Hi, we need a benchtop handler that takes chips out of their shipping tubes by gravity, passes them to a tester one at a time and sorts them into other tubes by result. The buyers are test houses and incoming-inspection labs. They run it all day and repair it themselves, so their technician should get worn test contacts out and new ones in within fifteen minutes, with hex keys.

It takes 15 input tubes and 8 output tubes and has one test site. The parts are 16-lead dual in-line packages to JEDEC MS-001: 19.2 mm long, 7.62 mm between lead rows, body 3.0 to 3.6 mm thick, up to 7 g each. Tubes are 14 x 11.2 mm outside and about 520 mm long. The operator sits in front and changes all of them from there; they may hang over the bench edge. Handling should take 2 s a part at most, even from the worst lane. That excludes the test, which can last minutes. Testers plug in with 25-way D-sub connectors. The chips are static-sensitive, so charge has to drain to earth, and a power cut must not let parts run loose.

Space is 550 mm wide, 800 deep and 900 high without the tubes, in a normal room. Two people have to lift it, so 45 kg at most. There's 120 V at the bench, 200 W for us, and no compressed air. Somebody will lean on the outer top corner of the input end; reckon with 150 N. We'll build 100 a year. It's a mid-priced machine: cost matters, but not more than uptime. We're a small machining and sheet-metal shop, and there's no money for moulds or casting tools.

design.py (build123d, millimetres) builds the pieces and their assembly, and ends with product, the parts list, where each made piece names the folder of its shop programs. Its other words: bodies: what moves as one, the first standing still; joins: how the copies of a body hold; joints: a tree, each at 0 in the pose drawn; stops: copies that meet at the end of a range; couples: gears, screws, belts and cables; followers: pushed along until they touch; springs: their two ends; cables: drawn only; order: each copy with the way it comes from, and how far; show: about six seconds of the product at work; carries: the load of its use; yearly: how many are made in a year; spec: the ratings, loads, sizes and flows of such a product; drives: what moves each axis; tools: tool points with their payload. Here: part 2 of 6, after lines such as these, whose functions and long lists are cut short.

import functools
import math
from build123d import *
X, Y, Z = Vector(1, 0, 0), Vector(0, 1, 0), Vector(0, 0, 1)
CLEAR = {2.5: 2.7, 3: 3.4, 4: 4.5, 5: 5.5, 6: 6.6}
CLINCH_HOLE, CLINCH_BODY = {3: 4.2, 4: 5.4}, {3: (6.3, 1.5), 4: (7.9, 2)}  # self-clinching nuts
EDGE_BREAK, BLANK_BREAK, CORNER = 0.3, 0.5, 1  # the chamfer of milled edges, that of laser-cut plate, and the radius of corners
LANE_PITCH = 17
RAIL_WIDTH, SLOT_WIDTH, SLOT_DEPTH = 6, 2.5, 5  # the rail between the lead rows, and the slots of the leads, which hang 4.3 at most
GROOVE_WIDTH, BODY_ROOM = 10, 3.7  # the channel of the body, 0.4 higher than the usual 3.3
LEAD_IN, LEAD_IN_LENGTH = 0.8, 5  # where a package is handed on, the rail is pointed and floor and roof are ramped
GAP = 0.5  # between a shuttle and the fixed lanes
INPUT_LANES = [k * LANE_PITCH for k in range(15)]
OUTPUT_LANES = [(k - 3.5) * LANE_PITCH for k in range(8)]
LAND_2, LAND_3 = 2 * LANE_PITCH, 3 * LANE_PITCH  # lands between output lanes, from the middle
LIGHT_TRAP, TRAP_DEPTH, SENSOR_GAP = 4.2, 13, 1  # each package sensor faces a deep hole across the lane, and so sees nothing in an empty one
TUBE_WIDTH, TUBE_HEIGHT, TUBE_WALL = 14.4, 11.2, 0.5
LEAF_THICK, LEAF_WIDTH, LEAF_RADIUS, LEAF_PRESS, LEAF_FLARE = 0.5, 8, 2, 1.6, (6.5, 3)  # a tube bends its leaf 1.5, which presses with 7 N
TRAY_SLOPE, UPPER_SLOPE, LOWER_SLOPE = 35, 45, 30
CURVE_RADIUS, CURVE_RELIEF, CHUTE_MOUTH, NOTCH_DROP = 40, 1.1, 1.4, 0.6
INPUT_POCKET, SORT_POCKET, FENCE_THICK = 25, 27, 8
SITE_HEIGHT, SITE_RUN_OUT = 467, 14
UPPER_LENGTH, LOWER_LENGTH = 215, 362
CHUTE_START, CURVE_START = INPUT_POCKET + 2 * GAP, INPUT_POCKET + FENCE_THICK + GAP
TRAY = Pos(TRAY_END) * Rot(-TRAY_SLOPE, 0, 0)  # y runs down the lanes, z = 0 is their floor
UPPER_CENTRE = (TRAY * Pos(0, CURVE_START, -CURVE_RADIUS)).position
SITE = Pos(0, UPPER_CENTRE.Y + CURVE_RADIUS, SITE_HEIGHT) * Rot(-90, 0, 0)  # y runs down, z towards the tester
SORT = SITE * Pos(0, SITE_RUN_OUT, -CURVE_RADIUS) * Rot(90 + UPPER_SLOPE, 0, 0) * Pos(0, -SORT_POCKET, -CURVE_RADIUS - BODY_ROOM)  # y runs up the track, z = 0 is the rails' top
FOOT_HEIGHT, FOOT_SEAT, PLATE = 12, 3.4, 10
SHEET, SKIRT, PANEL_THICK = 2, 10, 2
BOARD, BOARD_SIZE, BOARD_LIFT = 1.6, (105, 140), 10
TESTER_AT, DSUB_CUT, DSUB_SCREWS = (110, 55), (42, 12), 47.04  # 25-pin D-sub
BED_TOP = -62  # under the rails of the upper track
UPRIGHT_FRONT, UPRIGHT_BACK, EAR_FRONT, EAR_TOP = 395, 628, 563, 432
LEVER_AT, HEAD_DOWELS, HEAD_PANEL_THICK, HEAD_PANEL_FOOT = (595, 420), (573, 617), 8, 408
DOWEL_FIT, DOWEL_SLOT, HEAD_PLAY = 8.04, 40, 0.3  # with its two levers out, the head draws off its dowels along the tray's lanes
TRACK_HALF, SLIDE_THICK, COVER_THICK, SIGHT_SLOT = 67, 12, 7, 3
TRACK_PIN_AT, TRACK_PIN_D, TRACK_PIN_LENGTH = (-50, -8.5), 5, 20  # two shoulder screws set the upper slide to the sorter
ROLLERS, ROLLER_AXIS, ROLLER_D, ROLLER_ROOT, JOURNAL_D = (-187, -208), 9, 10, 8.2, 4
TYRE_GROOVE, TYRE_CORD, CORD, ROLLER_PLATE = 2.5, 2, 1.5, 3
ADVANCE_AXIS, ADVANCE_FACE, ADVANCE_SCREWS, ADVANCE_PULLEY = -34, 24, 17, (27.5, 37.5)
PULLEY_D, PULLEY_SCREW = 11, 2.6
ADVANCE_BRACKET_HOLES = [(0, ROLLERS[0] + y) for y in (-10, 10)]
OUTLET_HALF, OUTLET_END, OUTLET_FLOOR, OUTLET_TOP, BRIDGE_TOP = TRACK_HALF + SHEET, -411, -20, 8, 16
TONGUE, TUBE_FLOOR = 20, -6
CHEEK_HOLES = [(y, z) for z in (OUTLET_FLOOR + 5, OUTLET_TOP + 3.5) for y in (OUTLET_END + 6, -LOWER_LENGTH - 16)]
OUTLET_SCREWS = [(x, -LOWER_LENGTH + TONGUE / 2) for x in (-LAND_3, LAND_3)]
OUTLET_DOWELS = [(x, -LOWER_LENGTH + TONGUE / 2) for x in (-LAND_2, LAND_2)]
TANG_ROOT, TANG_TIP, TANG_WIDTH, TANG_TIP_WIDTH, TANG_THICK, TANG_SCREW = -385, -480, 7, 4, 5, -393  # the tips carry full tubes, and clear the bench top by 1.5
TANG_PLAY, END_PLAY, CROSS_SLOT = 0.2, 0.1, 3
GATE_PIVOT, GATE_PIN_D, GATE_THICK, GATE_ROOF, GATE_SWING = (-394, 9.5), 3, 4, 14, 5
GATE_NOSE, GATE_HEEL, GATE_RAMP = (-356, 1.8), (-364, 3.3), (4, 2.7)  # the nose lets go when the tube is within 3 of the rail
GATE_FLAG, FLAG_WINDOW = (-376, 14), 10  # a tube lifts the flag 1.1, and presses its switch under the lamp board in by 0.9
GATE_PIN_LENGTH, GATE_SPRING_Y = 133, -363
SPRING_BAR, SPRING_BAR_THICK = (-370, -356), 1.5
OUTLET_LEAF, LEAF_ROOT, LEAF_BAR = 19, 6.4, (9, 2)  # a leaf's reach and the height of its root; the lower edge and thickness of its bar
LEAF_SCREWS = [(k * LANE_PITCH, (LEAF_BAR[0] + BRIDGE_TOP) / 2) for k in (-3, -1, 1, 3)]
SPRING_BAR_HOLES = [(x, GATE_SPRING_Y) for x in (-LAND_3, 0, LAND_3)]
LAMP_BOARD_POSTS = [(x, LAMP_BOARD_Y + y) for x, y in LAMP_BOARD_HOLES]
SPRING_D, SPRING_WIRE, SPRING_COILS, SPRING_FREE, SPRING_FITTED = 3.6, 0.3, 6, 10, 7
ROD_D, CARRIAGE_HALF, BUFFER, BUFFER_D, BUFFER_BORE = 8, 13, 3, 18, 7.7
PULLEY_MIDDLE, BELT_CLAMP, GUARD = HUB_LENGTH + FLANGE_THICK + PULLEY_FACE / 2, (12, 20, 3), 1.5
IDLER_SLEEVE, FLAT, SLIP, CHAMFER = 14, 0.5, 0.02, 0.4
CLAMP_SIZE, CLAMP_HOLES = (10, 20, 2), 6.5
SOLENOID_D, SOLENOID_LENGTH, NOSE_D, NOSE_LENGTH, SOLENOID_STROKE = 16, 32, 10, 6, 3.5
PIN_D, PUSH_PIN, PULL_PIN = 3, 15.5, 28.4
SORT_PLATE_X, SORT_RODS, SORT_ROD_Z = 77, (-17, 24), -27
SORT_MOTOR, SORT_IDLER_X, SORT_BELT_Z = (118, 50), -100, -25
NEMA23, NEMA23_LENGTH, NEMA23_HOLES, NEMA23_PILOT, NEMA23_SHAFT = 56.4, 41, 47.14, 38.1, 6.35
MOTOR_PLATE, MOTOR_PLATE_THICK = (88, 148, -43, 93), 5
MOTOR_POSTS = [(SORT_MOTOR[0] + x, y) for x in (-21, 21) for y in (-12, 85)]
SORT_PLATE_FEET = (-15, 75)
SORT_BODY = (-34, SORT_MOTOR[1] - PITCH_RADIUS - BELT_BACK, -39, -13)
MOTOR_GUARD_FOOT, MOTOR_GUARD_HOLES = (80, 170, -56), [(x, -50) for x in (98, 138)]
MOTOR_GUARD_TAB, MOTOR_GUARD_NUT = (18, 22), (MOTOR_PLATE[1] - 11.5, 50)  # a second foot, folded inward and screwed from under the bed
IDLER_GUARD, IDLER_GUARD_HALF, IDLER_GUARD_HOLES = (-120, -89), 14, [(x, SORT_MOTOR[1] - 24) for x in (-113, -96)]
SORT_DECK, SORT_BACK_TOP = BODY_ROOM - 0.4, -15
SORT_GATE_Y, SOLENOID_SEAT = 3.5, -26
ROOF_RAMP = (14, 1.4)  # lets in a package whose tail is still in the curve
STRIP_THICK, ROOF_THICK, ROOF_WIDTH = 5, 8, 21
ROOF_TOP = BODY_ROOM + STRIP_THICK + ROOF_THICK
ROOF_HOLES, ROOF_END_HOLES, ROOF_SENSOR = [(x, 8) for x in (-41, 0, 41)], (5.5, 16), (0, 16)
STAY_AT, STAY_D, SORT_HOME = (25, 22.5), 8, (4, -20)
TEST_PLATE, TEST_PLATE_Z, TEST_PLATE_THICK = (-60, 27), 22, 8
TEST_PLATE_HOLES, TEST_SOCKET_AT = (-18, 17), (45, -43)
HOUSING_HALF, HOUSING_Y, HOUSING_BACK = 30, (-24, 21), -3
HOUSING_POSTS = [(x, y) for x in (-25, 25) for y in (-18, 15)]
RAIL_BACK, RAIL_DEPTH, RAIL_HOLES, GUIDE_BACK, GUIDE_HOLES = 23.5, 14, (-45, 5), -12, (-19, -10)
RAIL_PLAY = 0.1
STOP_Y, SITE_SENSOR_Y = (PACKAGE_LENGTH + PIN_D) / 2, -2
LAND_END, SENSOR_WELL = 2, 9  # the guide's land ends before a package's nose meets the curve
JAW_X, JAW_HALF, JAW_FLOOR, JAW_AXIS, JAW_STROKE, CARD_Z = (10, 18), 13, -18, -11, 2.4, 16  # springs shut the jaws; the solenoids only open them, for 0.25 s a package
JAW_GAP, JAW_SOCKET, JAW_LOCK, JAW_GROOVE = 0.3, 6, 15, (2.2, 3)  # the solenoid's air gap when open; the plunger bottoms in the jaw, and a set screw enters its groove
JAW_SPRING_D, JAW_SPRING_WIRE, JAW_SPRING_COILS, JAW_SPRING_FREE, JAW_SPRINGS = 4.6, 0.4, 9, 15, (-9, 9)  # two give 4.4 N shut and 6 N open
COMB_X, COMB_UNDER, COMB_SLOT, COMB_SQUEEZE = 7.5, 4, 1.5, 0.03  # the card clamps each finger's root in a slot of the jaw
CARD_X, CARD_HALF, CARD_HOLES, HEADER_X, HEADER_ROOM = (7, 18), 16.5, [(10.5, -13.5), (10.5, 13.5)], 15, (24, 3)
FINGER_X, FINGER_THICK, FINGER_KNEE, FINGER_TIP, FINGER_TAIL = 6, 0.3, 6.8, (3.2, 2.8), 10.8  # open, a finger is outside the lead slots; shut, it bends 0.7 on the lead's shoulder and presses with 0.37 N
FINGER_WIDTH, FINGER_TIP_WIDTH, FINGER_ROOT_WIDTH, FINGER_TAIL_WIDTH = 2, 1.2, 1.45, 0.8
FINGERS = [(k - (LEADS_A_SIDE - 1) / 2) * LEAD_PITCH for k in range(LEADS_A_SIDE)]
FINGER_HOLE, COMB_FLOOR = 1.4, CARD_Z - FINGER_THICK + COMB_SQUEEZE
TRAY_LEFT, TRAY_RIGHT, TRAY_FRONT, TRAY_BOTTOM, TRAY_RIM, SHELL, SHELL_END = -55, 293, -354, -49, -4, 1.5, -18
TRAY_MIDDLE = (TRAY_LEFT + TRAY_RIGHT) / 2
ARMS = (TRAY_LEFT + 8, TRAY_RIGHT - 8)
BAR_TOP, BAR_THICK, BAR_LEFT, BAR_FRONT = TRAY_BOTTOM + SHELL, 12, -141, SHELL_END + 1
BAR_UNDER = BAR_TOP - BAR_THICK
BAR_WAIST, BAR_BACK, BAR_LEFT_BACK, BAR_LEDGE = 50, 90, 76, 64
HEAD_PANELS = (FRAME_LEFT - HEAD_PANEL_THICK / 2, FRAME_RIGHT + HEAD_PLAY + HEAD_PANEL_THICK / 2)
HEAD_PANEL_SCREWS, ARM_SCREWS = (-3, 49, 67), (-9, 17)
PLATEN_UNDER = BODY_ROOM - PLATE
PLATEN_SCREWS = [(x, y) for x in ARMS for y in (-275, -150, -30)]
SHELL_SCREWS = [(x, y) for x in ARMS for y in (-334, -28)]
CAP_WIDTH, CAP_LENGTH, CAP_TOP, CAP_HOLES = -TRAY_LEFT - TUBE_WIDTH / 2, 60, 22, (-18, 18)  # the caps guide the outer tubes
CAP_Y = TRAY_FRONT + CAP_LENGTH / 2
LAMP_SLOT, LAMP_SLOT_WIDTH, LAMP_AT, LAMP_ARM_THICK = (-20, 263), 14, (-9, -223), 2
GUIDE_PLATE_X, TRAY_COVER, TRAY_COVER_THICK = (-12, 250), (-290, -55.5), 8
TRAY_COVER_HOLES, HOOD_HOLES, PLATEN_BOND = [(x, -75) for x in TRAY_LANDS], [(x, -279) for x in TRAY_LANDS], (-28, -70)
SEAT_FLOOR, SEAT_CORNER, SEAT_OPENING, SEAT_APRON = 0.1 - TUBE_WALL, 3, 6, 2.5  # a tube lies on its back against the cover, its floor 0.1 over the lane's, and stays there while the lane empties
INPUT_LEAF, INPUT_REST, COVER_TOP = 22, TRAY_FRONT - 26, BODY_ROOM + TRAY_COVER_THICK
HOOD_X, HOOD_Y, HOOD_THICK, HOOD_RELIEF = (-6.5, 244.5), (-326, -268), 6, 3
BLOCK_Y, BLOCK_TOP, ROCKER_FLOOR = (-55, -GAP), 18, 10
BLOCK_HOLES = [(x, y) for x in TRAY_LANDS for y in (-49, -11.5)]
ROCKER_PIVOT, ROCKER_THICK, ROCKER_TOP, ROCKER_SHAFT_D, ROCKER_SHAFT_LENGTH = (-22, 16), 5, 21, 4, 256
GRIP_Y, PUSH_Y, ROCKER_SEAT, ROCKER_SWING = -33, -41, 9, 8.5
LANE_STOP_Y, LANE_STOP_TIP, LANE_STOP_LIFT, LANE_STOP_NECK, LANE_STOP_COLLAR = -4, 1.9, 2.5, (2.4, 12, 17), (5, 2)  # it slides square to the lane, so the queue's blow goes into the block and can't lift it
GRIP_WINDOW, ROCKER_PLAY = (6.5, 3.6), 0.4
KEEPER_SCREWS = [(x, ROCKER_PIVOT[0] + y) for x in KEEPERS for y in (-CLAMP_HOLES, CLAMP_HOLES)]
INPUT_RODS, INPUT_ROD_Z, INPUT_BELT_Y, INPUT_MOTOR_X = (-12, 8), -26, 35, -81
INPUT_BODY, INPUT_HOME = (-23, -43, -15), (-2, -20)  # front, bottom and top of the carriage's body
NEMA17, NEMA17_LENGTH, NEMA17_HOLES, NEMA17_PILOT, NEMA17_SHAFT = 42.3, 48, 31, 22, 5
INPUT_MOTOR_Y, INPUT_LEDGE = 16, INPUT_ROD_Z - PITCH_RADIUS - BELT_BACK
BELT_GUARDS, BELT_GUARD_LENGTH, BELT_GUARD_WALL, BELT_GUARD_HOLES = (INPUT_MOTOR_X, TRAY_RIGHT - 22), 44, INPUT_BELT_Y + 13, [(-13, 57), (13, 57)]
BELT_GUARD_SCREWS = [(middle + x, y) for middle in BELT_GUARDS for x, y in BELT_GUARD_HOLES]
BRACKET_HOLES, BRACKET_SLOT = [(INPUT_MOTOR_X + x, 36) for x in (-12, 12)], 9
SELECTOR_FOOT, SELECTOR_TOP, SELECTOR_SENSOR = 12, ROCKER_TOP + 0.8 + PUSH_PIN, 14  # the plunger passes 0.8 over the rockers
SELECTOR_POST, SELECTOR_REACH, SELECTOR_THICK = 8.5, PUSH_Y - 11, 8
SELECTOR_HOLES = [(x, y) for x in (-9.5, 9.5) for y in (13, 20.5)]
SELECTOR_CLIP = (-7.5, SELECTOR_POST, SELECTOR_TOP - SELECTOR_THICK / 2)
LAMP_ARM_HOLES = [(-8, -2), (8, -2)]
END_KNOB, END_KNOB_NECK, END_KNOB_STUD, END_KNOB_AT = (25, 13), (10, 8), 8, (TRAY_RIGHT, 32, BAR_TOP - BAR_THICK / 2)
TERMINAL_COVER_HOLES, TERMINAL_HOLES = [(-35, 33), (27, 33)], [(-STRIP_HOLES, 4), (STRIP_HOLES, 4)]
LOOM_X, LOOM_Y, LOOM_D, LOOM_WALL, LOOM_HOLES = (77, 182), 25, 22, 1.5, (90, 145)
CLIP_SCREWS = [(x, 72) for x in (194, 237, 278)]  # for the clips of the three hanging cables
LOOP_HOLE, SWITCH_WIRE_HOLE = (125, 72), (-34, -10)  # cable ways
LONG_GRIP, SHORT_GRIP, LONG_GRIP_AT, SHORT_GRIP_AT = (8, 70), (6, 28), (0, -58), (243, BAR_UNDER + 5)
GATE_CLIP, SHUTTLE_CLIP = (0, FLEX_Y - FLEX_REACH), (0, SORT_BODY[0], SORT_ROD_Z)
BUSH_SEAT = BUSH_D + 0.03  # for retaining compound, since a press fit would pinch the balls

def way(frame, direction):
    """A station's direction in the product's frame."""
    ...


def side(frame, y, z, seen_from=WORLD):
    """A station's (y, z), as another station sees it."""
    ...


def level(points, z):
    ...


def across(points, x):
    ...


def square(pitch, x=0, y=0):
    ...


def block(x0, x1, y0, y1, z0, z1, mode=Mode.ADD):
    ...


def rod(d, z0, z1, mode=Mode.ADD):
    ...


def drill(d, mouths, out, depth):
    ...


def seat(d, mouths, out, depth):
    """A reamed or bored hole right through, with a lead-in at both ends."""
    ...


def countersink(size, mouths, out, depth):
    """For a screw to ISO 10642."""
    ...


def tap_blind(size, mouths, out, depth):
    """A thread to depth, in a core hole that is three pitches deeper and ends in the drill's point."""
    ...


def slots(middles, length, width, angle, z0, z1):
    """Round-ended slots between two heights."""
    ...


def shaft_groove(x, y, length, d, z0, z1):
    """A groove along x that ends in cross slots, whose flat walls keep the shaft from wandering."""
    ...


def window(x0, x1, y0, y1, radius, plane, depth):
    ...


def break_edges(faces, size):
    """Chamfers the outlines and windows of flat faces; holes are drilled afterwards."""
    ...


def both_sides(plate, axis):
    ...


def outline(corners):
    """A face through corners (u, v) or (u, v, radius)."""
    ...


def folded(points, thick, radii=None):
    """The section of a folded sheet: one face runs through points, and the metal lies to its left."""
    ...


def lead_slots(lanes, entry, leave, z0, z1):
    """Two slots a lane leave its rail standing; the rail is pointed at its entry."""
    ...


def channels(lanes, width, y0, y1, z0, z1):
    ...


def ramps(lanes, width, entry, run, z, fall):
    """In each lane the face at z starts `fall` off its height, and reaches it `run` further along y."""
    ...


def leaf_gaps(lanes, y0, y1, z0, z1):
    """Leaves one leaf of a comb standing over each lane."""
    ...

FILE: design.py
def make_advance_bracket():
    y, top = ROLLERS[0], -SLIDE_THICK
    with BuildPart() as bracket:
        with BuildSketch(Plane.XZ.offset(-y)):
            add(folded([(ADVANCE_FACE + SHEET, ADVANCE_AXIS - 13), (ADVANCE_FACE + SHEET, top), (-9, top)], SHEET))
        extrude(amount=17, both=True)
        drill(CLEAR[4], level(ADVANCE_BRACKET_HOLES, top), Z, SHEET)
        drill(7.2, [(ADVANCE_FACE, y, ADVANCE_AXIS)], -X, SHEET)
        drill(CLEAR[3], [(ADVANCE_FACE, y + s * ADVANCE_SCREWS / 2, ADVANCE_AXIS) for s in (-1, 1)], -X, SHEET)
    return bracket.part


def make_advance_pulley():
    length, groove = ADVANCE_PULLEY[1] - ADVANCE_PULLEY[0], LAND_2 - ADVANCE_PULLEY[0]
    with BuildPart() as pulley:
        rod(PULLEY_D, 0, length)
        with Locations((0, 0, groove)):
            Cylinder(PULLEY_D, TYRE_GROOVE, mode=Mode.SUBTRACT)
            Cylinder(ROLLER_ROOT / 2, TYRE_GROOVE)
        seat(4 + SLIP, [(0, 0, length)], Z, length)
        drill(3, [(0, -PULLEY_D / 2, PULLEY_SCREW)], -Y, PULLEY_D / 2)
    return pulley.part


def make_outlet_block():
    joint = -LOWER_LENGTH
    with BuildPart() as outlet:
        block(-TRACK_HALF, TRACK_HALF, OUTLET_END, joint, OUTLET_FLOOR, OUTLET_TOP)
        block(-TRACK_HALF, TRACK_HALF, joint, joint + TONGUE, OUTLET_FLOOR, -SLIDE_THICK)
        channels(OUTPUT_LANES + [-TRACK_HALF, TRACK_HALF], TUBE_WIDTH, OUTLET_END, joint, TUBE_FLOOR, OUTLET_TOP)  # the cheeks close the outer two
        slots([(x, OUTLET_END) for x in OUTPUT_LANES], 2 * (TANG_ROOT + TANG_PLAY - OUTLET_END), TANG_WIDTH + TANG_PLAY, 90, TUBE_FLOOR - TANG_THICK, TUBE_FLOOR)
        drill(CLEAR[3], [(x, TANG_SCREW, OUTLET_FLOOR) for x in OUTPUT_LANES], -Z, 15)
        drill(CLEAR[4], level(OUTLET_SCREWS, OUTLET_FLOOR), -Z, 10)
        seat(2.98, level(OUTLET_DOWELS, OUTLET_FLOOR), -Z, -SLIDE_THICK - OUTLET_FLOOR)
        for s in (-1, 1):
            tap_blind(3, across(CHEEK_HOLES[:2], s * TRACK_HALF), X * s, 5.5)
    return outlet.part


def make_outlet_cheek():  # ties the gate bridge to the outlet block, and keeps the gates' pin in
    with BuildPart() as cheek:
        with BuildSketch(Plane.YZ):
            add(outline([(OUTLET_END, OUTLET_FLOOR, 1.5), (-LOWER_LENGTH - 1, OUTLET_FLOOR, 1.5), (-LOWER_LENGTH - 1, BRIDGE_TOP, 1.5), (OUTLET_END, BRIDGE_TOP, 1.5)]))
        extrude(amount=SHEET)
        drill(CLEAR[3], across(CHEEK_HOLES, SHEET), X, SHEET)
    return cheek.part


def make_gate_bridge():
    y, back = GATE_PIVOT[0], SPRING_BAR[1]
    with BuildPart() as bridge:
        block(-TRACK_HALF, TRACK_HALF, OUTLET_END, back, OUTLET_TOP, BRIDGE_TOP)
        channels(OUTPUT_LANES, GATE_THICK + GAP, OUTLET_END, back, OUTLET_TOP, GATE_ROOF)
        block(-TRACK_HALF, TRACK_HALF, y - GATE_PIN_D / 2, y + GATE_PIN_D / 2, OUTLET_TOP, OUTLET_TOP + GATE_PIN_D, Mode.SUBTRACT)  # the pin's groove
        drill(SPRING_D + 0.6, [(x, GATE_SPRING_Y, BRIDGE_TOP) for x in OUTPUT_LANES], Z, BRIDGE_TOP - GATE_ROOF)
        slots([(x, GATE_FLAG[0]) for x in OUTPUT_LANES], FLAG_WINDOW, GATE_THICK + GAP, 90, GATE_ROOF, BRIDGE_TOP)
        tap_blind(3, [(x, OUTLET_END, z) for x, z in LEAF_SCREWS], -Y, 6.5)
        drill(3, level(SPRING_BAR_HOLES + LAMP_BOARD_POSTS, BRIDGE_TOP), Z, BRIDGE_TOP - OUTLET_TOP)
        for s in (-1, 1):
            drill(3, across(CHEEK_HOLES[2:], s * TRACK_HALF), X * s, TRACK_HALF - OUTPUT_LANES[-1])
    return bridge.part


def make_outlet_gate():  # the tube's last 5 lift it by the heel; its tail rests on the bridge
    (y, z), (nose, tip), (heel, sole), (flag, high) = GATE_PIVOT, GATE_NOSE, GATE_HEEL, GATE_FLAG
    rest, swing = BRIDGE_TOP - SPRING_FITTED, math.radians(GATE_SWING)
    brow = z + (GATE_ROOF - z - (nose - y) * math.sin(swing)) / math.cos(swing)  # meets the bridge at the end of the swing
    with BuildPart() as gate:
        with BuildSketch(Plane.YZ):
            add(outline([(nose, tip), (nose, brow), (GATE_SPRING_Y + 2.2, brow), (GATE_SPRING_Y + 2.2, rest), (GATE_SPRING_Y - 2.2, rest), (GATE_SPRING_Y - 2.2, brow), (flag + 1.8, brow), (flag + 1.8, high), (flag - 1.8, high),
                         (flag - 1.8, z + 2), (y + 4, z + 3.3), (y - 4, z + 3.3), (y - 8, GATE_ROOF), (y - 12, GATE_ROOF), (y - 12, z), (y - 2, sole + GATE_RAMP[1]), (heel - GATE_RAMP[0], sole + GATE_RAMP[1]), (heel, sole),
                         (nose - 4, sole), (nose - 2.5, tip)]))
        extrude(amount=GATE_THICK / 2, both=True)
        drill(GATE_PIN_D + 0.1, [(GATE_THICK / 2, y, z)], X, GATE_THICK)
    return gate.part


def make_outlet_clip():  # one leaf presses each tube on its tang
    knee, low = OUTLET_END - OUTLET_LEAF, TUBE_FLOOR + TUBE_HEIGHT - LEAF_PRESS
    with BuildPart() as comb:
        with BuildSketch(Plane.YZ):
            add(folded([(knee - LEAF_FLARE[0], low + LEAF_FLARE[1]), (knee, low), (OUTLET_END, LEAF_ROOT), (OUTLET_END, BRIDGE_TOP)], LEAF_THICK, [LEAF_RADIUS] * 2))
        extrude(amount=TRACK_HALF, both=True)
        leaf_gaps(OUTPUT_LANES, knee - 2 * LEAF_FLARE[0], OUTLET_END, 0, LEAF_BAR[0] + GAP)
        drill(CLEAR[3], [(x, OUTLET_END, z) for x, z in LEAF_SCREWS], Y, LEAF_THICK)
    return comb.part


def make_clip_bar():
    with BuildPart() as bar:
        with BuildSketch(Plane.XZ.offset(LEAF_THICK - OUTLET_END)):
            with Locations((0, (LEAF_BAR[0] + BRIDGE_TOP) / 2)):
                RectangleRounded(2 * TRACK_HALF, BRIDGE_TOP - LEAF_BAR[0], 1)
            with Locations(*LEAF_SCREWS):
                Circle(CLEAR[3] / 2, mode=Mode.SUBTRACT)
        extrude(amount=LEAF_BAR[1])
    return bar.part


def make_tube_tang():
    half, tip = TANG_WIDTH / 2, TANG_TIP_WIDTH / 2
    with BuildPart() as tang:
        with BuildSketch(Plane.XY.offset(TUBE_FLOOR)):
            add(outline([(-half, TANG_ROOT, 3.4), (half, TANG_ROOT, 3.4), (half, OUTLET_END - 10), (tip, TANG_TIP, 1.5), (-tip, TANG_TIP, 1.5), (-half, OUTLET_END - 10)]))
        extrude(amount=-TANG_THICK)
        drill(3, [(0, TANG_SCREW, TUBE_FLOOR)], Z, TANG_THICK)
    return tang.part


def make_spring_bar():
    with BuildPart() as bar:
        with BuildSketch(Plane.XY.offset(BRIDGE_TOP)):
            with Locations((0, sum(SPRING_BAR) / 2)):
                RectangleRounded(2 * TRACK_HALF, SPRING_BAR[1] - SPRING_BAR[0], 1.5)
            with Locations(*[(x + LANE_PITCH / 2, SPRING_BAR[0] - 1) for x in OUTPUT_LANES[:-1]]):
                Circle(4, mode=Mode.SUBTRACT)
        extrude(amount=SPRING_BAR_THICK)
        drill(CLEAR[3], level(SPRING_BAR_HOLES, BRIDGE_TOP), -Z, SPRING_BAR_THICK)
    return bar.part


def make_return_spring():
    with BuildPart() as spring:
        rod(SPRING_D, 0, SPRING_FITTED)
        rod(SPRING_D - 2 * SPRING_WIRE, 0, SPRING_FITTED, Mode.SUBTRACT)
    return spring.part


# ==== Sorter
def make_sort_plate():
    on_site, (pin_y, pin_z) = lambda y, z: side(SITE, y, z, SORT), TRACK_PIN_AT
    with BuildPart() as plate:
        with BuildSketch(Plane.YZ):
            add(outline([(-30, BED_TOP), (90, BED_TOP), (90, -42, 4), on_site(TEST_PLATE[1] + 1, TEST_PLATE_Z), (*on_site(-28, TEST_PLATE_Z), 3), (*on_site(-28, 2), 3), (*on_site(18, 2), 8), (32, 30, 5), (17, 30, 5), (-2, 19, 5), (-20, pin_z + 7, 5),
                         (pin_y - 7, pin_z + 7, 4), (pin_y - 7, pin_z - 7, 4), (-30, pin_z - 7, 3)]))
            with Locations((SORT_MOTOR[1], SORT_BELT_Z)):
                RectangleRounded(24, 10, 3, mode=Mode.SUBTRACT)  # both runs of the endless belt pass here
        extrude(amount=PLATE / 2, both=True)
        seat(ROD_D + SLIP, [(PLATE / 2, y, SORT_ROD_Z) for y in SORT_RODS], X, PLATE)
        drill(CLEAR[4], across([STAY_AT], PLATE / 2), X, PLATE)
        seat(TRACK_PIN_D + SLIP, across([TRACK_PIN_AT], PLATE / 2), X, PLATE)
        drill(CLEAR[3], [(PLATE / 2, y, ROOF_TOP - ROOF_THICK / 2) for y in ROOF_END_HOLES], X, PLATE)
        drill(4, across([SORT_HOME], PLATE / 2), X, PLATE)
        tap_blind(5, [(0, y, BED_TOP) for y in SORT_PLATE_FEET], -Z, 12)
        tap_blind(4, [(0, *on_site(y, TEST_PLATE_Z)) for y in TEST_PLATE_HOLES], way(SORT.inverse() * SITE, Z), 9.5)
    return plate.part


def make_sort_carriage():
    front, back, bottom, top = SORT_BODY
    with BuildPart() as carriage:
        with BuildSketch(Plane.YZ):
            add(outline([(front, bottom), (back, bottom), (back, SORT_BACK_TOP), (SORT_POCKET - GAP, SORT_BACK_TOP), (SORT_POCKET - GAP, SORT_DECK), (GAP, SORT_DECK), (GAP, top), (front, top)]))
        extrude(amount=CARRIAGE_HALF, both=True)
        channels([0], RAIL_WIDTH + 2 * SLOT_WIDTH, 0, SORT_POCKET, 0, SORT_DECK)
        lead_slots([0], SORT_POCKET - GAP, GAP, -SLOT_DEPTH, 0)
        ramps([0], GROOVE_WIDTH, SORT_POCKET - GAP, -LEAD_IN_LENGTH, 0, -LEAD_IN)
        drill(LIGHT_TRAP, level([ROOF_SENSOR], 0), Z, TRAP_DEPTH)
        tap_blind(4, [SHUTTLE_CLIP], -Y, 6)
        seat(BUSH_SEAT, [(CARRIAGE_HALF, y, SORT_ROD_Z) for y in SORT_RODS], X, 2 * CARRIAGE_HALF)
        drill(SOLENOID_D + 2, [(0, SORT_GATE_Y, bottom)], -Z, SOLENOID_SEAT - bottom)
        tap_blind(NOSE_D, [(0, SORT_GATE_Y, SOLENOID_SEAT)], -Z, NOSE_LENGTH + 1.5)
        drill(PIN_D + 0.4, [(0, SORT_GATE_Y, 0)], Z, -SOLENOID_SEAT)
        tap_blind(3, [(0, back, SORT_BELT_Z + s * CLAMP_HOLES) for s in (-1, 1)], Y, 7)
    return carriage.part


def make_clamp_plate():  # holds the rocker shaft in its groove
    with BuildPart() as plate:
        with BuildSketch():
            RectangleRounded(*CLAMP_SIZE[:2], 1.5)
            with Locations((0, -CLAMP_HOLES), (0, CLAMP_HOLES)):
                Circle(CLEAR[3] / 2, mode=Mode.SUBTRACT)
        extrude(amount=CLAMP_SIZE[2])
    return plate.part


def make_roof_bar():
    with BuildPart() as bar:
        block(-SORT_PLATE_X, SORT_PLATE_X, GAP, ROOF_WIDTH, ROOF_TOP - ROOF_THICK, ROOF_TOP)
        drill(CLEAR[3], level(ROOF_HOLES, ROOF_TOP), Z, ROOF_THICK)
        drill(4, level([ROOF_SENSOR], ROOF_TOP), Z, ROOF_THICK)
        for s in (-1, 1):
            tap_blind(3, [(s * SORT_PLATE_X, y, ROOF_TOP - ROOF_THICK / 2) for y in ROOF_END_HOLES], X * s, 7)
    return bar.part


def make_roof_strip():
    with BuildPart() as strip:
        block(1 - SORT_PLATE_X, SORT_PLATE_X - 1, GAP, SORT_POCKET - GAP, BODY_ROOM, BODY_ROOM + STRIP_THICK)
        ramps([0], 2 * SORT_PLATE_X, SORT_POCKET - GAP, -ROOF_RAMP[0], BODY_ROOM, ROOF_RAMP[1])
        drill(3, level(ROOF_HOLES, BODY_ROOM), -Z, STRIP_THICK)
        drill(CLEAR[4], level([ROOF_SENSOR], BODY_ROOM), -Z, STRIP_THICK)
    return strip.part


def make_stay():
    with BuildPart() as stay:
        rod(STAY_D, -SORT_PLATE_X, SORT_PLATE_X)
        chamfer(stay.edges().filter_by(GeomType.CIRCLE), 0.3)
        for s in (-1, 1):
            tap_blind(4, [(0, 0, s * SORT_PLATE_X)], Z * s, 7.5)
    return stay.part


def make_motor_plate():
    x0, x1, y0, y1 = MOTOR_PLATE
    with BuildPart() as plate:
        with BuildSketch(Plane.XY.offset(-SLIDE_THICK)):
            with Locations(((x0 + x1) / 2, (y0 + y1) / 2)):
                RectangleRounded(x1 - x0, y1 - y0, 3)
            with Locations(SORT_MOTOR):
                Circle(NEMA23_PILOT / 2 + 0.15, mode=Mode.SUBTRACT)
            with Locations(*MOTOR_POSTS):
                SlotOverall(9, CLEAR[4], mode=Mode.SUBTRACT)  # to tighten the belt
        extrude(amount=MOTOR_PLATE_THICK)
        drill(4, level(square(NEMA23_HOLES, *SORT_MOTOR), -SLIDE_THICK), -Z, MOTOR_PLATE_THICK)
    return plate.part


def make_motor_guard():  # closes the room under the motor plate, round the belt's pulley
    (x0, x1, y0, y1), (left, right, toe), top = MOTOR_PLATE, MOTOR_GUARD_FOOT, -SLIDE_THICK - GAP
    hem, bend = BED_TOP + 4 * GUARD, 2 * GUARD
    with BuildPart() as guard:
        with BuildSketch(Plane.XY.offset(hem)):
            add(folded([(x0, y0), (x1, y0), (x1, y1), (x0, y1)], GUARD))
        extrude(amount=top - hem)
        with BuildSketch(Plane.YZ.offset(x0)):
            add(folded([(toe, BED_TOP), (y0 + GUARD, BED_TOP), (y0 + GUARD, hem + 1)], GUARD))
        extrude(amount=x1 - x0 - bend - GUARD)
        block(left, right, toe, y0 - bend, BED_TOP, BED_TOP + GUARD)
        with BuildSketch(Plane.XZ.offset(-MOTOR_GUARD_NUT[1])):
            add(folded([(x1 - MOTOR_GUARD_TAB[0], BED_TOP), (x1, BED_TOP), (x1, hem + 1)], GUARD))
        extrude(amount=MOTOR_GUARD_TAB[1] / 2, both=True)
        drill(CLINCH_HOLE[4], level([MOTOR_GUARD_NUT], BED_TOP), -Z, GUARD)
        drill(CLEAR[4], level(MOTOR_GUARD_HOLES, BED_TOP), -Z, GUARD)
    return guard.part


def make_idler_guard():
    front, back, top = SORT_MOTOR[1] - IDLER_GUARD_HALF, SORT_MOTOR[1] + IDLER_GUARD_HALF, SORT_BELT_Z + 12.5
    with BuildPart() as guard:
        with BuildSketch(Plane.YZ.offset(IDLER_GUARD[0])):
            add(folded([(front - 16, BED_TOP), (front, BED_TOP), (front, top), (back, top), (back, SORT_BELT_Z - 9)], GUARD))
        extrude(amount=IDLER_GUARD[1] - IDLER_GUARD[0])
        drill(CLEAR[4], level(IDLER_GUARD_HOLES, BED_TOP), -Z, GUARD)
    return guard.part


# ==== Test site
def on_curve(upper, radius, angle):
    """A point of the upper or lower chute curve, so many degrees from the upright run."""
    y = SITE_HEIGHT - UPPER_CENTRE.Z if upper else SITE_RUN_OUT
    return y + radius * math.sin(math.radians(-angle if upper else angle)), radius * math.cos(math.radians(angle)) - CURVE_RADIUS


def make_chute_rail():  # runs between the lead rows, on the outside of both curves
    inner, outer = CURVE_RADIUS + BODY_ROOM, CURVE_RADIUS + BODY_ROOM + RAIL_DEPTH
    top, bottom, on_tray = 90 - TRAY_SLOPE, 90 - UPPER_SLOPE, lambda y, z: side(TRAY, y, z, SITE)
    with BuildPart() as rail:
        with BuildSketch(Plane.YZ):
            with BuildLine():
                ThreePointArc(*[on_curve(True, inner + CHUTE_MOUTH * k * k / 8, top * k / 2) for k in (2, 1, 0)])
                Line(on_curve(True, inner, 0), on_curve(False, inner, 0))
                ThreePointArc(*[on_curve(False, inner, bottom * k / 2) for k in (0, 1, 2)])
                Polyline(on_curve(False, inner, bottom), on_curve(False, outer, bottom), (SITE_RUN_OUT + 4, RAIL_BACK), (TEST_PLATE[0] - 8, RAIL_BACK), on_curve(True, outer, 0))
                ThreePointArc(*[on_curve(True, outer, top * k / 2) for k in (0, 1, 2)])
                Polyline(on_curve(True, outer, top), on_tray(CHUTE_START, outer - CURVE_RADIUS), on_tray(CHUTE_START, BODY_ROOM + CHUTE_MOUTH), on_curve(True, inner + CHUTE_MOUTH / 2, top))
            make_face()
        extrude(amount=RAIL_WIDTH / 2, both=True)
        with BuildSketch(Plane(SITE.inverse() * TRAY)):  # its entry is pointed
            for s in (-1, 1):
                add(outline([(s * RAIL_WIDTH / 2, CHUTE_START), (s * RAIL_WIDTH / 2, CHUTE_START + LEAD_IN_LENGTH), (s * (RAIL_WIDTH / 2 - LEAD_IN), CHUTE_START)]))
        extrude(amount=2 * RAIL_DEPTH, mode=Mode.SUBTRACT)
        tap_blind(3, [(0, y, RAIL_BACK) for y in RAIL_HOLES], Z, 7)
        drill(LIGHT_TRAP, [(0, SITE_SENSOR_Y, RAIL_BACK)], Z, RAIL_BACK)
    return rail.part


def make_chute_guide():  # carries the package's back; relieved in the curves, and raised at the contacts
    face, back = CURVE_RADIUS - CURVE_RELIEF, CURVE_RADIUS + GUIDE_BACK
    top, bottom = 89 - TRAY_SLOPE, 90 - UPPER_SLOPE  # it starts a degree into the curve, clear of the fence
    with BuildPart() as guide:
        with BuildSketch(Plane.YZ):
            with BuildLine():
                ThreePointArc(*[on_curve(True, face, top * k / 2) for k in (2, 1, 0)])
                Polyline(on_curve(True, face, 0), (-20, -CURVE_RELIEF), (-8, 0), (LAND_END, 0), (STOP_Y - PIN_D, -CURVE_RELIEF), on_curve(False, face, 0))
                ThreePointArc(*[on_curve(False, face, bottom * k / 2) for k in (0, 1, 2)])
                Polyline(on_curve(False, face, bottom), on_curve(False, back + 3, bottom), (HOUSING_Y[1] + 2, GUIDE_BACK), on_curve(True, back, 0))
                ThreePointArc(*[on_curve(True, back, top * k / 2) for k in (0, 1, 2)])
                Line(on_curve(True, back, top), on_curve(True, face, top))
            make_face()
        extrude(amount=RAIL_WIDTH / 2, both=True)
        tap_blind(3, [(0, y, GUIDE_BACK) for y in GUIDE_HOLES], -Z, 7)
        drill(PIN_D + 0.4, [(0, STOP_Y, GUIDE_BACK)], -Z, -GUIDE_BACK)
        drill(4, [(0, SITE_SENSOR_Y, GUIDE_BACK)], -Z, -GUIDE_BACK)
    return guide.part

def make_test_plate():
    half, back = SORT_PLATE_X + PLATE, TEST_PLATE_Z + TEST_PLATE_THICK
    x, y = TEST_SOCKET_AT
    with BuildPart() as plate:
        with BuildSketch(Plane.XY.offset(TEST_PLATE_Z)):
            with Locations((0, sum(TEST_PLATE) / 2)):
                RectangleRounded(2 * half, TEST_PLATE[1] - TEST_PLATE[0], 3)
            with Locations((-HEADER_X - 1, 0), (HEADER_X + 1, 0)):
                RectangleRounded(11, HEADER_ROOM[0], 2.5, mode=Mode.SUBTRACT)  # for the cards' plugs
            with Locations(TEST_SOCKET_AT):
                RectangleRounded(*DSUB_CUT, 2.5, mode=Mode.SUBTRACT)
        extrude(amount=TEST_PLATE_THICK)
        channels([0], RAIL_WIDTH + RAIL_PLAY, *TEST_PLATE, TEST_PLATE_Z, RAIL_BACK)
        drill(CLEAR[4], level(HOUSING_POSTS + [(s * (half - PLATE / 2), v) for s in (-1, 1) for v in TEST_PLATE_HOLES], back), Z, TEST_PLATE_THICK)
        drill(CLEAR[3], [(0, v, back) for v in RAIL_HOLES], Z, TEST_PLATE_THICK)
        drill(3, [(x + s * DSUB_SCREWS / 2, y, back) for s in (-1, 1)], Z, TEST_PLATE_THICK)
    return plate.part


def make_contactor_housing():
    thick = HOUSING_BACK - SOLENOID_SEAT
    with BuildPart() as housing:
        with BuildSketch(Plane.XY.offset(SOLENOID_SEAT)):
            with Locations((0, sum(HOUSING_Y) / 2)):
                RectangleRounded(2 * HOUSING_HALF, HOUSING_Y[1] - HOUSING_Y[0], 2)
        extrude(amount=thick)
        channels([0], RAIL_WIDTH + RAIL_PLAY, *HOUSING_Y, GUIDE_BACK, HOUSING_BACK)
        for s in (-1, 1):
            window(*sorted((s * JAW_X[0], s * (JAW_X[1] + JAW_STROKE))), -JAW_HALF - 2.5, JAW_HALF + 2.5, 2.2, Plane.XY.offset(HOUSING_BACK), JAW_FLOOR - HOUSING_BACK)
            drill(NOSE_D, [(s * HOUSING_HALF, 0, JAW_AXIS)], X * s, HOUSING_HALF - JAW_X[1] - JAW_STROKE)
            drill(CLEAR[3], [(s * JAW_LOCK, 0, SOLENOID_SEAT)], -Z, JAW_FLOOR - SOLENOID_SEAT)  # the way to the jaw's set screw
        tap_blind(4, level(HOUSING_POSTS, HOUSING_BACK), Z, 10)
        drill(SENSOR_WELL, [(0, SITE_SENSOR_Y, HOUSING_BACK)], Z, thick)
        drill(CLEAR[3], [(0, y, HOUSING_BACK) for y in (*GUIDE_HOLES, STOP_Y)], Z, thick)
        tap_blind(NOSE_D, [(0, STOP_Y, SOLENOID_SEAT)], -Z, NOSE_LENGTH + 1.5)
    return housing.part


def make_contact_slider():
    foot, back = JAW_FLOOR + 0.15, JAW_X[1]
    half = [(JAW_HALF, foot), (JAW_HALF, COMB_UNDER, 2.2), (CARD_HALF, COMB_UNDER), (CARD_HALF, CARD_Z)]
    with BuildPart() as jaw:
        with BuildSketch(Plane.YZ.offset(COMB_X)):
            add(outline(half + [(-y, *rest) for y, *rest in half[::-1]]))
        extrude(amount=back - COMB_X)
        block(COMB_X, JAW_X[0], -CARD_HALF, CARD_HALF, foot, COMB_UNDER, Mode.SUBTRACT)
        slots([(COMB_X, y) for y in FINGERS], 2 * (FINGER_TAIL + 1 - COMB_X), COMB_SLOT, 0, COMB_FLOOR, CARD_Z)
        slots([(HEADER_X, 0)], *HEADER_ROOM, 90, CARD_Z - HEADER_ROOM[1], CARD_Z)  # for the header's pins
        drill(PIN_D + 0.1, [(back, 0, JAW_AXIS)], X, JAW_SOCKET)
        drill(JAW_SPRING_D + GAP, [(back, y, JAW_AXIS) for y in JAW_SPRINGS], X, JAW_SOCKET)
        drill(3, [(JAW_LOCK, 0, foot)], -Z, JAW_AXIS - foot)
        tap_blind(2.5, level(CARD_HOLES, CARD_Z), Z, 7.5)
    return jaw.part


def make_jaw_spring():
    return ring(JAW_SPRING_D, JAW_SPRING_D - 2 * JAW_SPRING_WIRE, 0, JAW_SOCKET + JAW_STROKE)


def make_contact_finger():
    top = CARD_Z + BOARD + 1.5
    with BuildPart() as finger:
        with BuildSketch(Plane.XZ):
            add(folded([(FINGER_TAIL, top), (FINGER_TAIL, CARD_Z), (FINGER_X, CARD_Z), (FINGER_X, FINGER_KNEE), FINGER_TIP], FINGER_THICK, [2 * FINGER_THICK] * 3))
        extrude(amount=FINGER_WIDTH / 2, both=True)
        for s in (-1, 1):
            block(0, COMB_X, s * FINGER_TIP_WIDTH / 2, s * FINGER_WIDTH, 0, FINGER_KNEE + 1.2, Mode.SUBTRACT)
            block(COMB_X, HEADER_X, s * FINGER_ROOT_WIDTH / 2, s * FINGER_WIDTH, 0, top, Mode.SUBTRACT)
            block(FINGER_TAIL - 1, HEADER_X, s * FINGER_TAIL_WIDTH / 2, s * FINGER_WIDTH, 0, top, Mode.SUBTRACT)
    return finger.part


# ==== Head and tray
def make_head_panel():
    y0, y1 = HEAD_PANEL_SCREWS[0] - 9, BAR_LEFT_BACK - 1
    under = lambda y, drop=0: side(TRAY, y, BAR_UNDER - drop)
    notch = LOOM_D / 2 + 2
    with BuildPart() as panel:
        with BuildSketch(Plane.YZ):
            add(outline([under(y0), under(LOOM_Y - notch), (*under(LOOM_Y - notch, 2 * notch), 10), (*under(LOOM_Y + notch, 2 * notch), 10), under(LOOM_Y + notch), under(y1), under(y1, 3), under(BAR_BACK + 3, 3), (UPRIGHT_BACK, EAR_TOP + 12, 8),
                         (UPRIGHT_BACK, HEAD_PANEL_FOOT, 6), (EAR_FRONT - 10, HEAD_PANEL_FOOT, 10), (*under(LOOM_Y - 10, 52), 20), (*under(y0, 28), 10)]))
        extrude(amount=HEAD_PANEL_THICK / 2, both=True)
        drill(CLEAR[6], across([LEVER_AT], HEAD_PANEL_THICK / 2), X, HEAD_PANEL_THICK)
        with BuildSketch(Plane.YZ):  # open slots, whose ends seat on the dowels
            with Locations(*[Pos(y, LEVER_AT[1]) * Rot(0, 0, -TRAY_SLOPE) * Pos(DOWEL_SLOT / 2, 0) for y in HEAD_DOWELS]):
                SlotCenterToCenter(DOWEL_SLOT, DOWEL_FIT)
        extrude(amount=HEAD_PANEL_THICK / 2, both=True, mode=Mode.SUBTRACT)
        tap_blind(5, [(0, *under(y)) for y in HEAD_PANEL_SCREWS], way(TRAY, Z), 10.5)
    return panel.part


def make_crossbar():
    with BuildPart() as bar:
        with BuildSketch(Plane.XY.offset(BAR_TOP)):
            add(outline([(BAR_LEFT, BAR_FRONT, 3), (TRAY_RIGHT, BAR_FRONT, 3), (TRAY_RIGHT, BAR_BACK, 3), (90, BAR_BACK, 5), (60, BAR_WAIST, 5), (-46, BAR_WAIST, 5), (-54, BAR_LEDGE, 5), (-114, BAR_LEDGE, 5),
                         (-120, BAR_LEFT_BACK, 3), (BAR_LEFT, BAR_LEFT_BACK, 3)]))
        extrude(amount=-BAR_THICK)
        break_edges(both_sides(bar, Axis.Z), BLANK_BREAK)
        countersink(5, [(x, y, BAR_TOP) for x in HEAD_PANELS for y in HEAD_PANEL_SCREWS], Z, BAR_THICK)
        countersink(5, [(x, y, BAR_UNDER) for x in ARMS for y in ARM_SCREWS], -Z, BAR_THICK)
        slots(BRACKET_HOLES, BRACKET_SLOT, CLEAR[4], 0, BAR_UNDER, BAR_TOP)  # to tighten the belt
        drill(4, level(TERMINAL_COVER_HOLES + [(x, LOOM_Y) for x in LOOM_HOLES] + CLIP_SCREWS + BELT_GUARD_SCREWS, BAR_TOP), Z, BAR_THICK)
        drill(3, level(TERMINAL_HOLES, BAR_TOP), Z, BAR_THICK)
        drill(12, level([LOOP_HOLE], BAR_TOP), Z, BAR_THICK)  # for the gland of the shuttle's wires
        seat(6.5, level([SWITCH_WIRE_HOLE], BAR_TOP), Z, BAR_THICK)
        tap_blind(4, [(SHORT_GRIP_AT[0], BAR_FRONT, SHORT_GRIP_AT[1])], -Y, 7.5)
        tap_blind(5, [END_KNOB_AT], X, END_KNOB_STUD + 2)
    return bar.part


def make_tray_arm():
    front, step, boss = TRAY_FRONT + 2 * SHELL + GAP, TRAY_FRONT + CAP_LENGTH, INPUT_BELT_Y - IDLER_SLEEVE / 2
    with BuildPart() as arm:
        with BuildSketch(Plane.YZ):
            add(outline([(front, BAR_TOP), (INPUT_POCKET, BAR_TOP), (INPUT_POCKET, INPUT_ROD_Z - 10), (boss, INPUT_ROD_Z - 7), (boss, INPUT_ROD_Z + 7), (INPUT_POCKET, INPUT_ROD_Z + 10), (INPUT_POCKET, 8), (10, 8, 3), (2, PLATEN_UNDER),
                         (step, PLATEN_UNDER), (step, TRAY_RIM), (front, TRAY_RIM)]))
            with Locations((-212, INPUT_ROD_Z), (-90, INPUT_ROD_Z)):
                SlotOverall(90, 16, mode=Mode.SUBTRACT)
        extrude(amount=PLATE / 2, both=True)
        seat(ROD_D + SLIP, [(PLATE / 2, y, INPUT_ROD_Z) for y in INPUT_RODS], X, PLATE)
        drill(4, across([INPUT_HOME], PLATE / 2), X, PLATE)
        tap_blind(5, [(0, y, BAR_TOP) for y in ARM_SCREWS], -Z, 10.5)
        tap_blind(4, [(0, y, BAR_TOP) for _, y in SHELL_SCREWS[:2]], -Z, 8)
        tap_blind(4, [(0, y, PLATEN_UNDER) for _, y in PLATEN_SCREWS[:3]], Z, 7.5)
        tap_blind(4, [(0, CAP_Y + y, TRAY_RIM) for y in CAP_HOLES], Z, 10)
        tap_blind(4, [(0, INPUT_POCKET, 0)], Y, 9.5)
        tap_blind(4, [(0, boss, INPUT_ROD_Z)], Y, 7.5)
    return arm.part


def make_platen():
    left, right, front = ARMS[0] - PLATE / 2, ARMS[1] + PLATE / 2, TRAY_FRONT + SHELL + GAP
    inner_left, inner_right, step = TRAY_LEFT + CAP_WIDTH + GAP, TRAY_RIGHT - CAP_WIDTH - GAP, TRAY_FRONT + CAP_LENGTH + GAP
    seat_end = TRAY_COVER[0] + SEAT_CORNER
    with BuildPart() as lip:  # runs out over the shell's front, and keeps full tubes from tipping
        with BuildSketch(Plane.XY.offset(TRAY_RIM + GAP)):
            add(outline([(inner_left, INPUT_REST, CORNER), (inner_right, INPUT_REST, CORNER), (inner_right, front + 1), (inner_left, front + 1)]))
        extrude(amount=SEAT_FLOOR - TRAY_RIM - GAP)
        break_edges(both_sides(lip, Axis.Z), EDGE_BREAK)
    with BuildPart() as platen:
        with BuildSketch(Plane.XY.offset(BODY_ROOM)):
            add(outline([(inner_left, front), (inner_right, front), (inner_right, step, 5.5), (right, step, CORNER), (right, 0, CORNER), (left, 0, CORNER), (left, step, CORNER), (inner_left, step, 5.5)]))
        extrude(amount=-PLATE)
        channels(INPUT_LANES, GROOVE_WIDTH, front, 0, 0, BODY_ROOM)
        with BuildSketch(Plane.XY.offset(SEAT_FLOOR)):  # the tubes' seats; the outer two are open toward the caps
            for x in INPUT_LANES:
                x0, x1 = x - TUBE_WIDTH / 2 - SEAT_OPENING * (x == INPUT_LANES[0]), x + TUBE_WIDTH / 2 + SEAT_OPENING * (x == INPUT_LANES[-1])
                add(outline([(x0, TRAY_FRONT), (x1, TRAY_FRONT), (x1, seat_end, SEAT_CORNER), (x0, seat_end, SEAT_CORNER)]))
        extrude(amount=BODY_ROOM - SEAT_FLOOR, mode=Mode.SUBTRACT)
        ramps(INPUT_LANES, GROOVE_WIDTH, seat_end, 2 * LEAD_IN_LENGTH, 0, SEAT_FLOOR)
        block(inner_left, inner_right, front, front + SEAT_APRON, SEAT_FLOOR, BODY_ROOM, Mode.SUBTRACT)
        fillet(platen.edges().filter_by(Axis.Z).group_by(Axis.Y)[1], CORNER)  # the lands' round noses lead the tubes in
        break_edges(both_sides(platen, Axis.Z), EDGE_BREAK)
        add(lip.part)
        drill(CLEAR[4], level(PLATEN_SCREWS, BODY_ROOM), Z, PLATE)
        drill(4, level([PLATEN_BOND], BODY_ROOM), Z, PLATE)
        drill(3, level(TRAY_COVER_HOLES + HOOD_HOLES + BLOCK_HOLES, BODY_ROOM), Z, PLATE)
    return platen.part


def make_tray_cover():  # its rails hang between the lead rows, and its upper end stops the tubes
    with BuildPart() as cover:
        block(*GUIDE_PLATE_X, *TRAY_COVER, BODY_ROOM, COVER_TOP)
        lead_slots(INPUT_LANES, *TRAY_COVER, BODY_ROOM, BODY_ROOM + SLOT_DEPTH)
        ramps(INPUT_LANES, GROOVE_WIDTH, TRAY_COVER[0], LEAD_IN_LENGTH, BODY_ROOM, LEAD_IN)
        drill(CLEAR[3], level(TRAY_COVER_HOLES + HOOD_HOLES, BODY_ROOM), -Z, TRAY_COVER_THICK)
    return cover.part


def make_input_clip():  # one leaf presses each tube into its seat
    root, knee, low = TRAY_COVER[0], TRAY_COVER[0] - INPUT_LEAF, SEAT_FLOOR + TUBE_HEIGHT - LEAF_PRESS
    with BuildPart() as comb:
        with BuildSketch(Plane.YZ.offset(HOOD_X[0])):
            add(folded([(knee - LEAF_FLARE[0], low + LEAF_FLARE[1]), (knee, low), (root - 2, COVER_TOP), (HOOD_Y[1], COVER_TOP)], LEAF_THICK, [LEAF_RADIUS] * 2))
        extrude(amount=HOOD_X[1] - HOOD_X[0])
        leaf_gaps(INPUT_LANES, HOOD_Y[0], root, 0, CAP_TOP)
        drill(CLEAR[3], level(HOOD_HOLES, COVER_TOP), -Z, LEAF_THICK)
    return comb.part


def make_tube_hood():  # clamps the input clip, and shields its leaves
    under = COVER_TOP + LEAF_THICK
    with BuildPart() as hood:
        block(*HOOD_X, *HOOD_Y, under, under + HOOD_THICK)
        block(*HOOD_X, HOOD_Y[0], TRAY_COVER[0], under, under + HOOD_RELIEF, Mode.SUBTRACT)
        drill(CLEAR[3], level(HOOD_HOLES, under), -Z, HOOD_THICK)
    return hood.part


def make_rocker_block():
    y, z = ROCKER_PIVOT
    with BuildPart() as comb:
        block(*GUIDE_PLATE_X, *BLOCK_Y, BODY_ROOM, BLOCK_TOP)
        lead_slots(INPUT_LANES, *BLOCK_Y, BODY_ROOM, BODY_ROOM + SLOT_DEPTH)
        channels(INPUT_LANES, ROCKER_THICK + ROCKER_PLAY, *BLOCK_Y, ROCKER_FLOOR, BLOCK_TOP)
        shaft_groove(TRAY_MIDDLE, y, ROCKER_SHAFT_LENGTH, ROCKER_SHAFT_D, z - ROCKER_SHAFT_D / 2, BLOCK_TOP)
        slots([(x, GRIP_Y + 1) for x in INPUT_LANES], *GRIP_WINDOW, 90, BODY_ROOM, ROCKER_FLOOR)
        drill(SPRING_D + 0.6, [(x, PUSH_Y, ROCKER_FLOOR) for x in INPUT_LANES], Z, ROCKER_FLOOR - ROCKER_SEAT)
        drill(PIN_D + 0.1, [(x, LANE_STOP_Y, ROCKER_FLOOR) for x in INPUT_LANES], Z, ROCKER_FLOOR - BODY_ROOM)
        drill(CLEAR[3], level(BLOCK_HOLES, BLOCK_TOP), Z, BLOCK_TOP - BODY_ROOM)
        tap_blind(3, level(KEEPER_SCREWS, BLOCK_TOP), Z, 7)
    return comb.part


def make_rocker():  # its plunger grips the second package, and then its finger lifts the stop from the lowest
    y, z = ROCKER_PIVOT
    neck, low, high = LANE_STOP_NECK
    tail, rest, face, tip, under = PUSH_Y - 5.5, ROCKER_SEAT + SPRING_FITTED, LANE_STOP_Y - 4, LANE_STOP_Y - neck / 2 - 0.2, low + LANE_STOP_LIFT + END_PLAY
    with BuildPart() as rocker:
        with BuildSketch(Plane.YZ):
            add(outline([(tail, ROCKER_TOP, 1), (tail, 14.5), (PUSH_Y - 2.3, 14.5), (PUSH_Y - 2.3, rest), (PUSH_Y + 2.3, rest), (PUSH_Y + 2.3, 14), (GRIP_Y - 4, 13), (GRIP_Y + 4, 13), (y - 4, 11.5), (y + 5, 11.5),
                         (y + 8, ROCKER_FLOOR), (face, ROCKER_FLOOR), (face, under), (tip, under), (tip, high), (face, high), (face, ROCKER_TOP, 2)]))
        extrude(amount=ROCKER_THICK / 2, both=True)
        drill(ROCKER_SHAFT_D + 0.1, [(ROCKER_THICK / 2, y, z)], X, ROCKER_THICK)
        drill(3, [(0, GRIP_Y, ROCKER_TOP)], Z, ROCKER_TOP - 13)
    return rocker.part


def make_lane_stop():
    (neck, low, high), (collar, thick) = LANE_STOP_NECK, LANE_STOP_COLLAR
    with BuildPart() as spool:
        rod(PIN_D, LANE_STOP_TIP, low - thick)
        rod(collar, low - thick, low)
        rod(neck, low, high)
        rod(collar, high, high + thick)
        chamfer(spool.edges().group_by(Axis.Z)[0], 0.2)
    return spool.part


def make_input_carriage():
    front, bottom, top = INPUT_BODY
    back, tab, ledge = INPUT_POCKET - GAP, INPUT_BELT_Y + BELT_CLAMP[1] / 2, INPUT_LEDGE
    with BuildPart() as carriage:
        with BuildSketch(Plane.YZ):
            add(outline([(front, bottom), (back, bottom), (back, BODY_ROOM), (GAP, BODY_ROOM), (GAP, top), (front, top)]))
        extrude(amount=CARRIAGE_HALF, both=True)
        with BuildSketch(Plane.XY.offset(ledge)):
            add(outline([(-CARRIAGE_HALF, back - 1), (CARRIAGE_HALF, back - 1), (CARRIAGE_HALF, back), (6, back, 6.5), (6, tab), (-6, tab), (-6, back, 6.5), (-CARRIAGE_HALF, back)]))
        extrude(amount=bottom - ledge)
        channels([0], GROOVE_WIDTH, 0, INPUT_POCKET, 0, BODY_ROOM)
        ramps([0], GROOVE_WIDTH, GAP, LEAD_IN_LENGTH, 0, -LEAD_IN)
        seat(BUSH_SEAT, [(CARRIAGE_HALF, y, INPUT_ROD_Z) for y in INPUT_RODS], X, 2 * CARRIAGE_HALF)
        tap_blind(3, level(SELECTOR_HOLES, BODY_ROOM), Z, 8.5)
        tap_blind(3, level(LAMP_ARM_HOLES, bottom), -Z, 7)
        drill(3, [(0, INPUT_BELT_Y + s * CLAMP_HOLES, ledge) for s in (-1, 1)], Z, ledge - bottom)
        drill(LIGHT_TRAP, [(0, SELECTOR_SENSOR, 0)], Z, TRAP_DEPTH)
    return carriage.part


def make_selector_arm():  # roofs the shuttle's pocket and holds the solenoid over the rockers
    back, under = INPUT_POCKET - GAP, SELECTOR_TOP - SELECTOR_THICK
    with BuildPart() as arm:
        with BuildSketch(Plane.YZ):
            add(outline([(GAP, BODY_ROOM), (back, BODY_ROOM), (back, SELECTOR_FOOT), (SELECTOR_POST, SELECTOR_FOOT), (SELECTOR_POST, SELECTOR_TOP), (SELECTOR_REACH, SELECTOR_TOP), (SELECTOR_REACH, under), (GAP, under)]))
        extrude(amount=CARRIAGE_HALF, both=True)
        lead_slots([0], GAP, back, BODY_ROOM, BODY_ROOM + SLOT_DEPTH)
        ramps([0], GROOVE_WIDTH, GAP, LEAD_IN_LENGTH, BODY_ROOM, LEAD_IN)
        tap_blind(4, [SELECTOR_CLIP], Y, 7.5)
        drill(NOSE_D, [(0, PUSH_Y, SELECTOR_TOP)], Z, SELECTOR_THICK)
        drill(CLEAR[3], level(SELECTOR_HOLES, SELECTOR_FOOT), Z, SELECTOR_FOOT - BODY_ROOM)
        drill(4, [(0, SELECTOR_SENSOR, SELECTOR_FOOT)], Z, SELECTOR_FOOT - BODY_ROOM)
    return arm.part


def make_lamp_arm():
    x, y = LAMP_AT
    with BuildPart() as arm:
        with BuildSketch(Plane.XY.offset(INPUT_BODY[1])):
            add(outline([(-CARRIAGE_HALF, 6, 2), (CARRIAGE_HALF, 6, 2), (CARRIAGE_HALF, INPUT_BODY[0], 5), (x + 6, y - 7, 4), (x - 6, y - 7, 4)]))
        extrude(amount=-LAMP_ARM_THICK)
        drill(CLEAR[3], level(LAMP_ARM_HOLES, INPUT_BODY[1]), Z, LAMP_ARM_THICK)
        drill(5.1, [(x, y, INPUT_BODY[1])], Z, LAMP_ARM_THICK)
    return arm.part


def make_fence():  # keeps the package in the shuttle, except at the notch over the chute
    with BuildPart() as fence:
        block(ARMS[0] - PLATE / 2, ARMS[1] + PLATE / 2, INPUT_POCKET, INPUT_POCKET + FENCE_THICK, -8, 8)
        with BuildSketch(Plane.XZ.offset(-INPUT_POCKET)):
            with Locations((0, 8 - NOTCH_DROP)):
                RectangleRounded(GROOVE_WIDTH + 3, 16, 2.2)
        extrude(amount=-FENCE_THICK, mode=Mode.SUBTRACT)
        drill(CLEAR[4], [(x, INPUT_POCKET, 0) for x in ARMS], -Y, FENCE_THICK)
    return fence.part


def make_motor_bracket():
    with BuildPart() as bracket:
        with BuildSketch(Plane.YZ.offset(INPUT_MOTOR_X)):
            add(folded([(INPUT_MOTOR_Y, INPUT_ROD_Z + 22), (INPUT_MOTOR_Y, BAR_TOP), (INPUT_MOTOR_Y + 29, BAR_TOP)], SHEET, [1]))
        extrude(amount=22, both=True)
        drill(NEMA17_PILOT + 0.3, [(INPUT_MOTOR_X, INPUT_MOTOR_Y, INPUT_ROD_Z)], -Y, SHEET)
        drill(CLEAR[3], [(x, INPUT_MOTOR_Y, z) for x, z in square(NEMA17_HOLES, INPUT_MOTOR_X, INPUT_ROD_Z)], -Y, SHEET)
        drill(CLINCH_HOLE[4], level(BRACKET_HOLES, BAR_TOP), -Z, SHEET)
    return bracket.part


def make_belt_guard():  # over the input belt's pulley and idler
    top = INPUT_ROD_Z + 12
    with BuildPart() as guard:
        with BuildSketch(Plane.YZ):
            add(folded([(INPUT_POCKET + 2, top), (BELT_GUARD_WALL, top), (BELT_GUARD_WALL, BAR_TOP), (BAR_LEDGE, BAR_TOP)], GUARD))
        extrude(amount=BELT_GUARD_LENGTH / 2, both=True)
        drill(CLEAR[4], level(BELT_GUARD_HOLES, BAR_TOP), -Z, GUARD)
    return guard.part
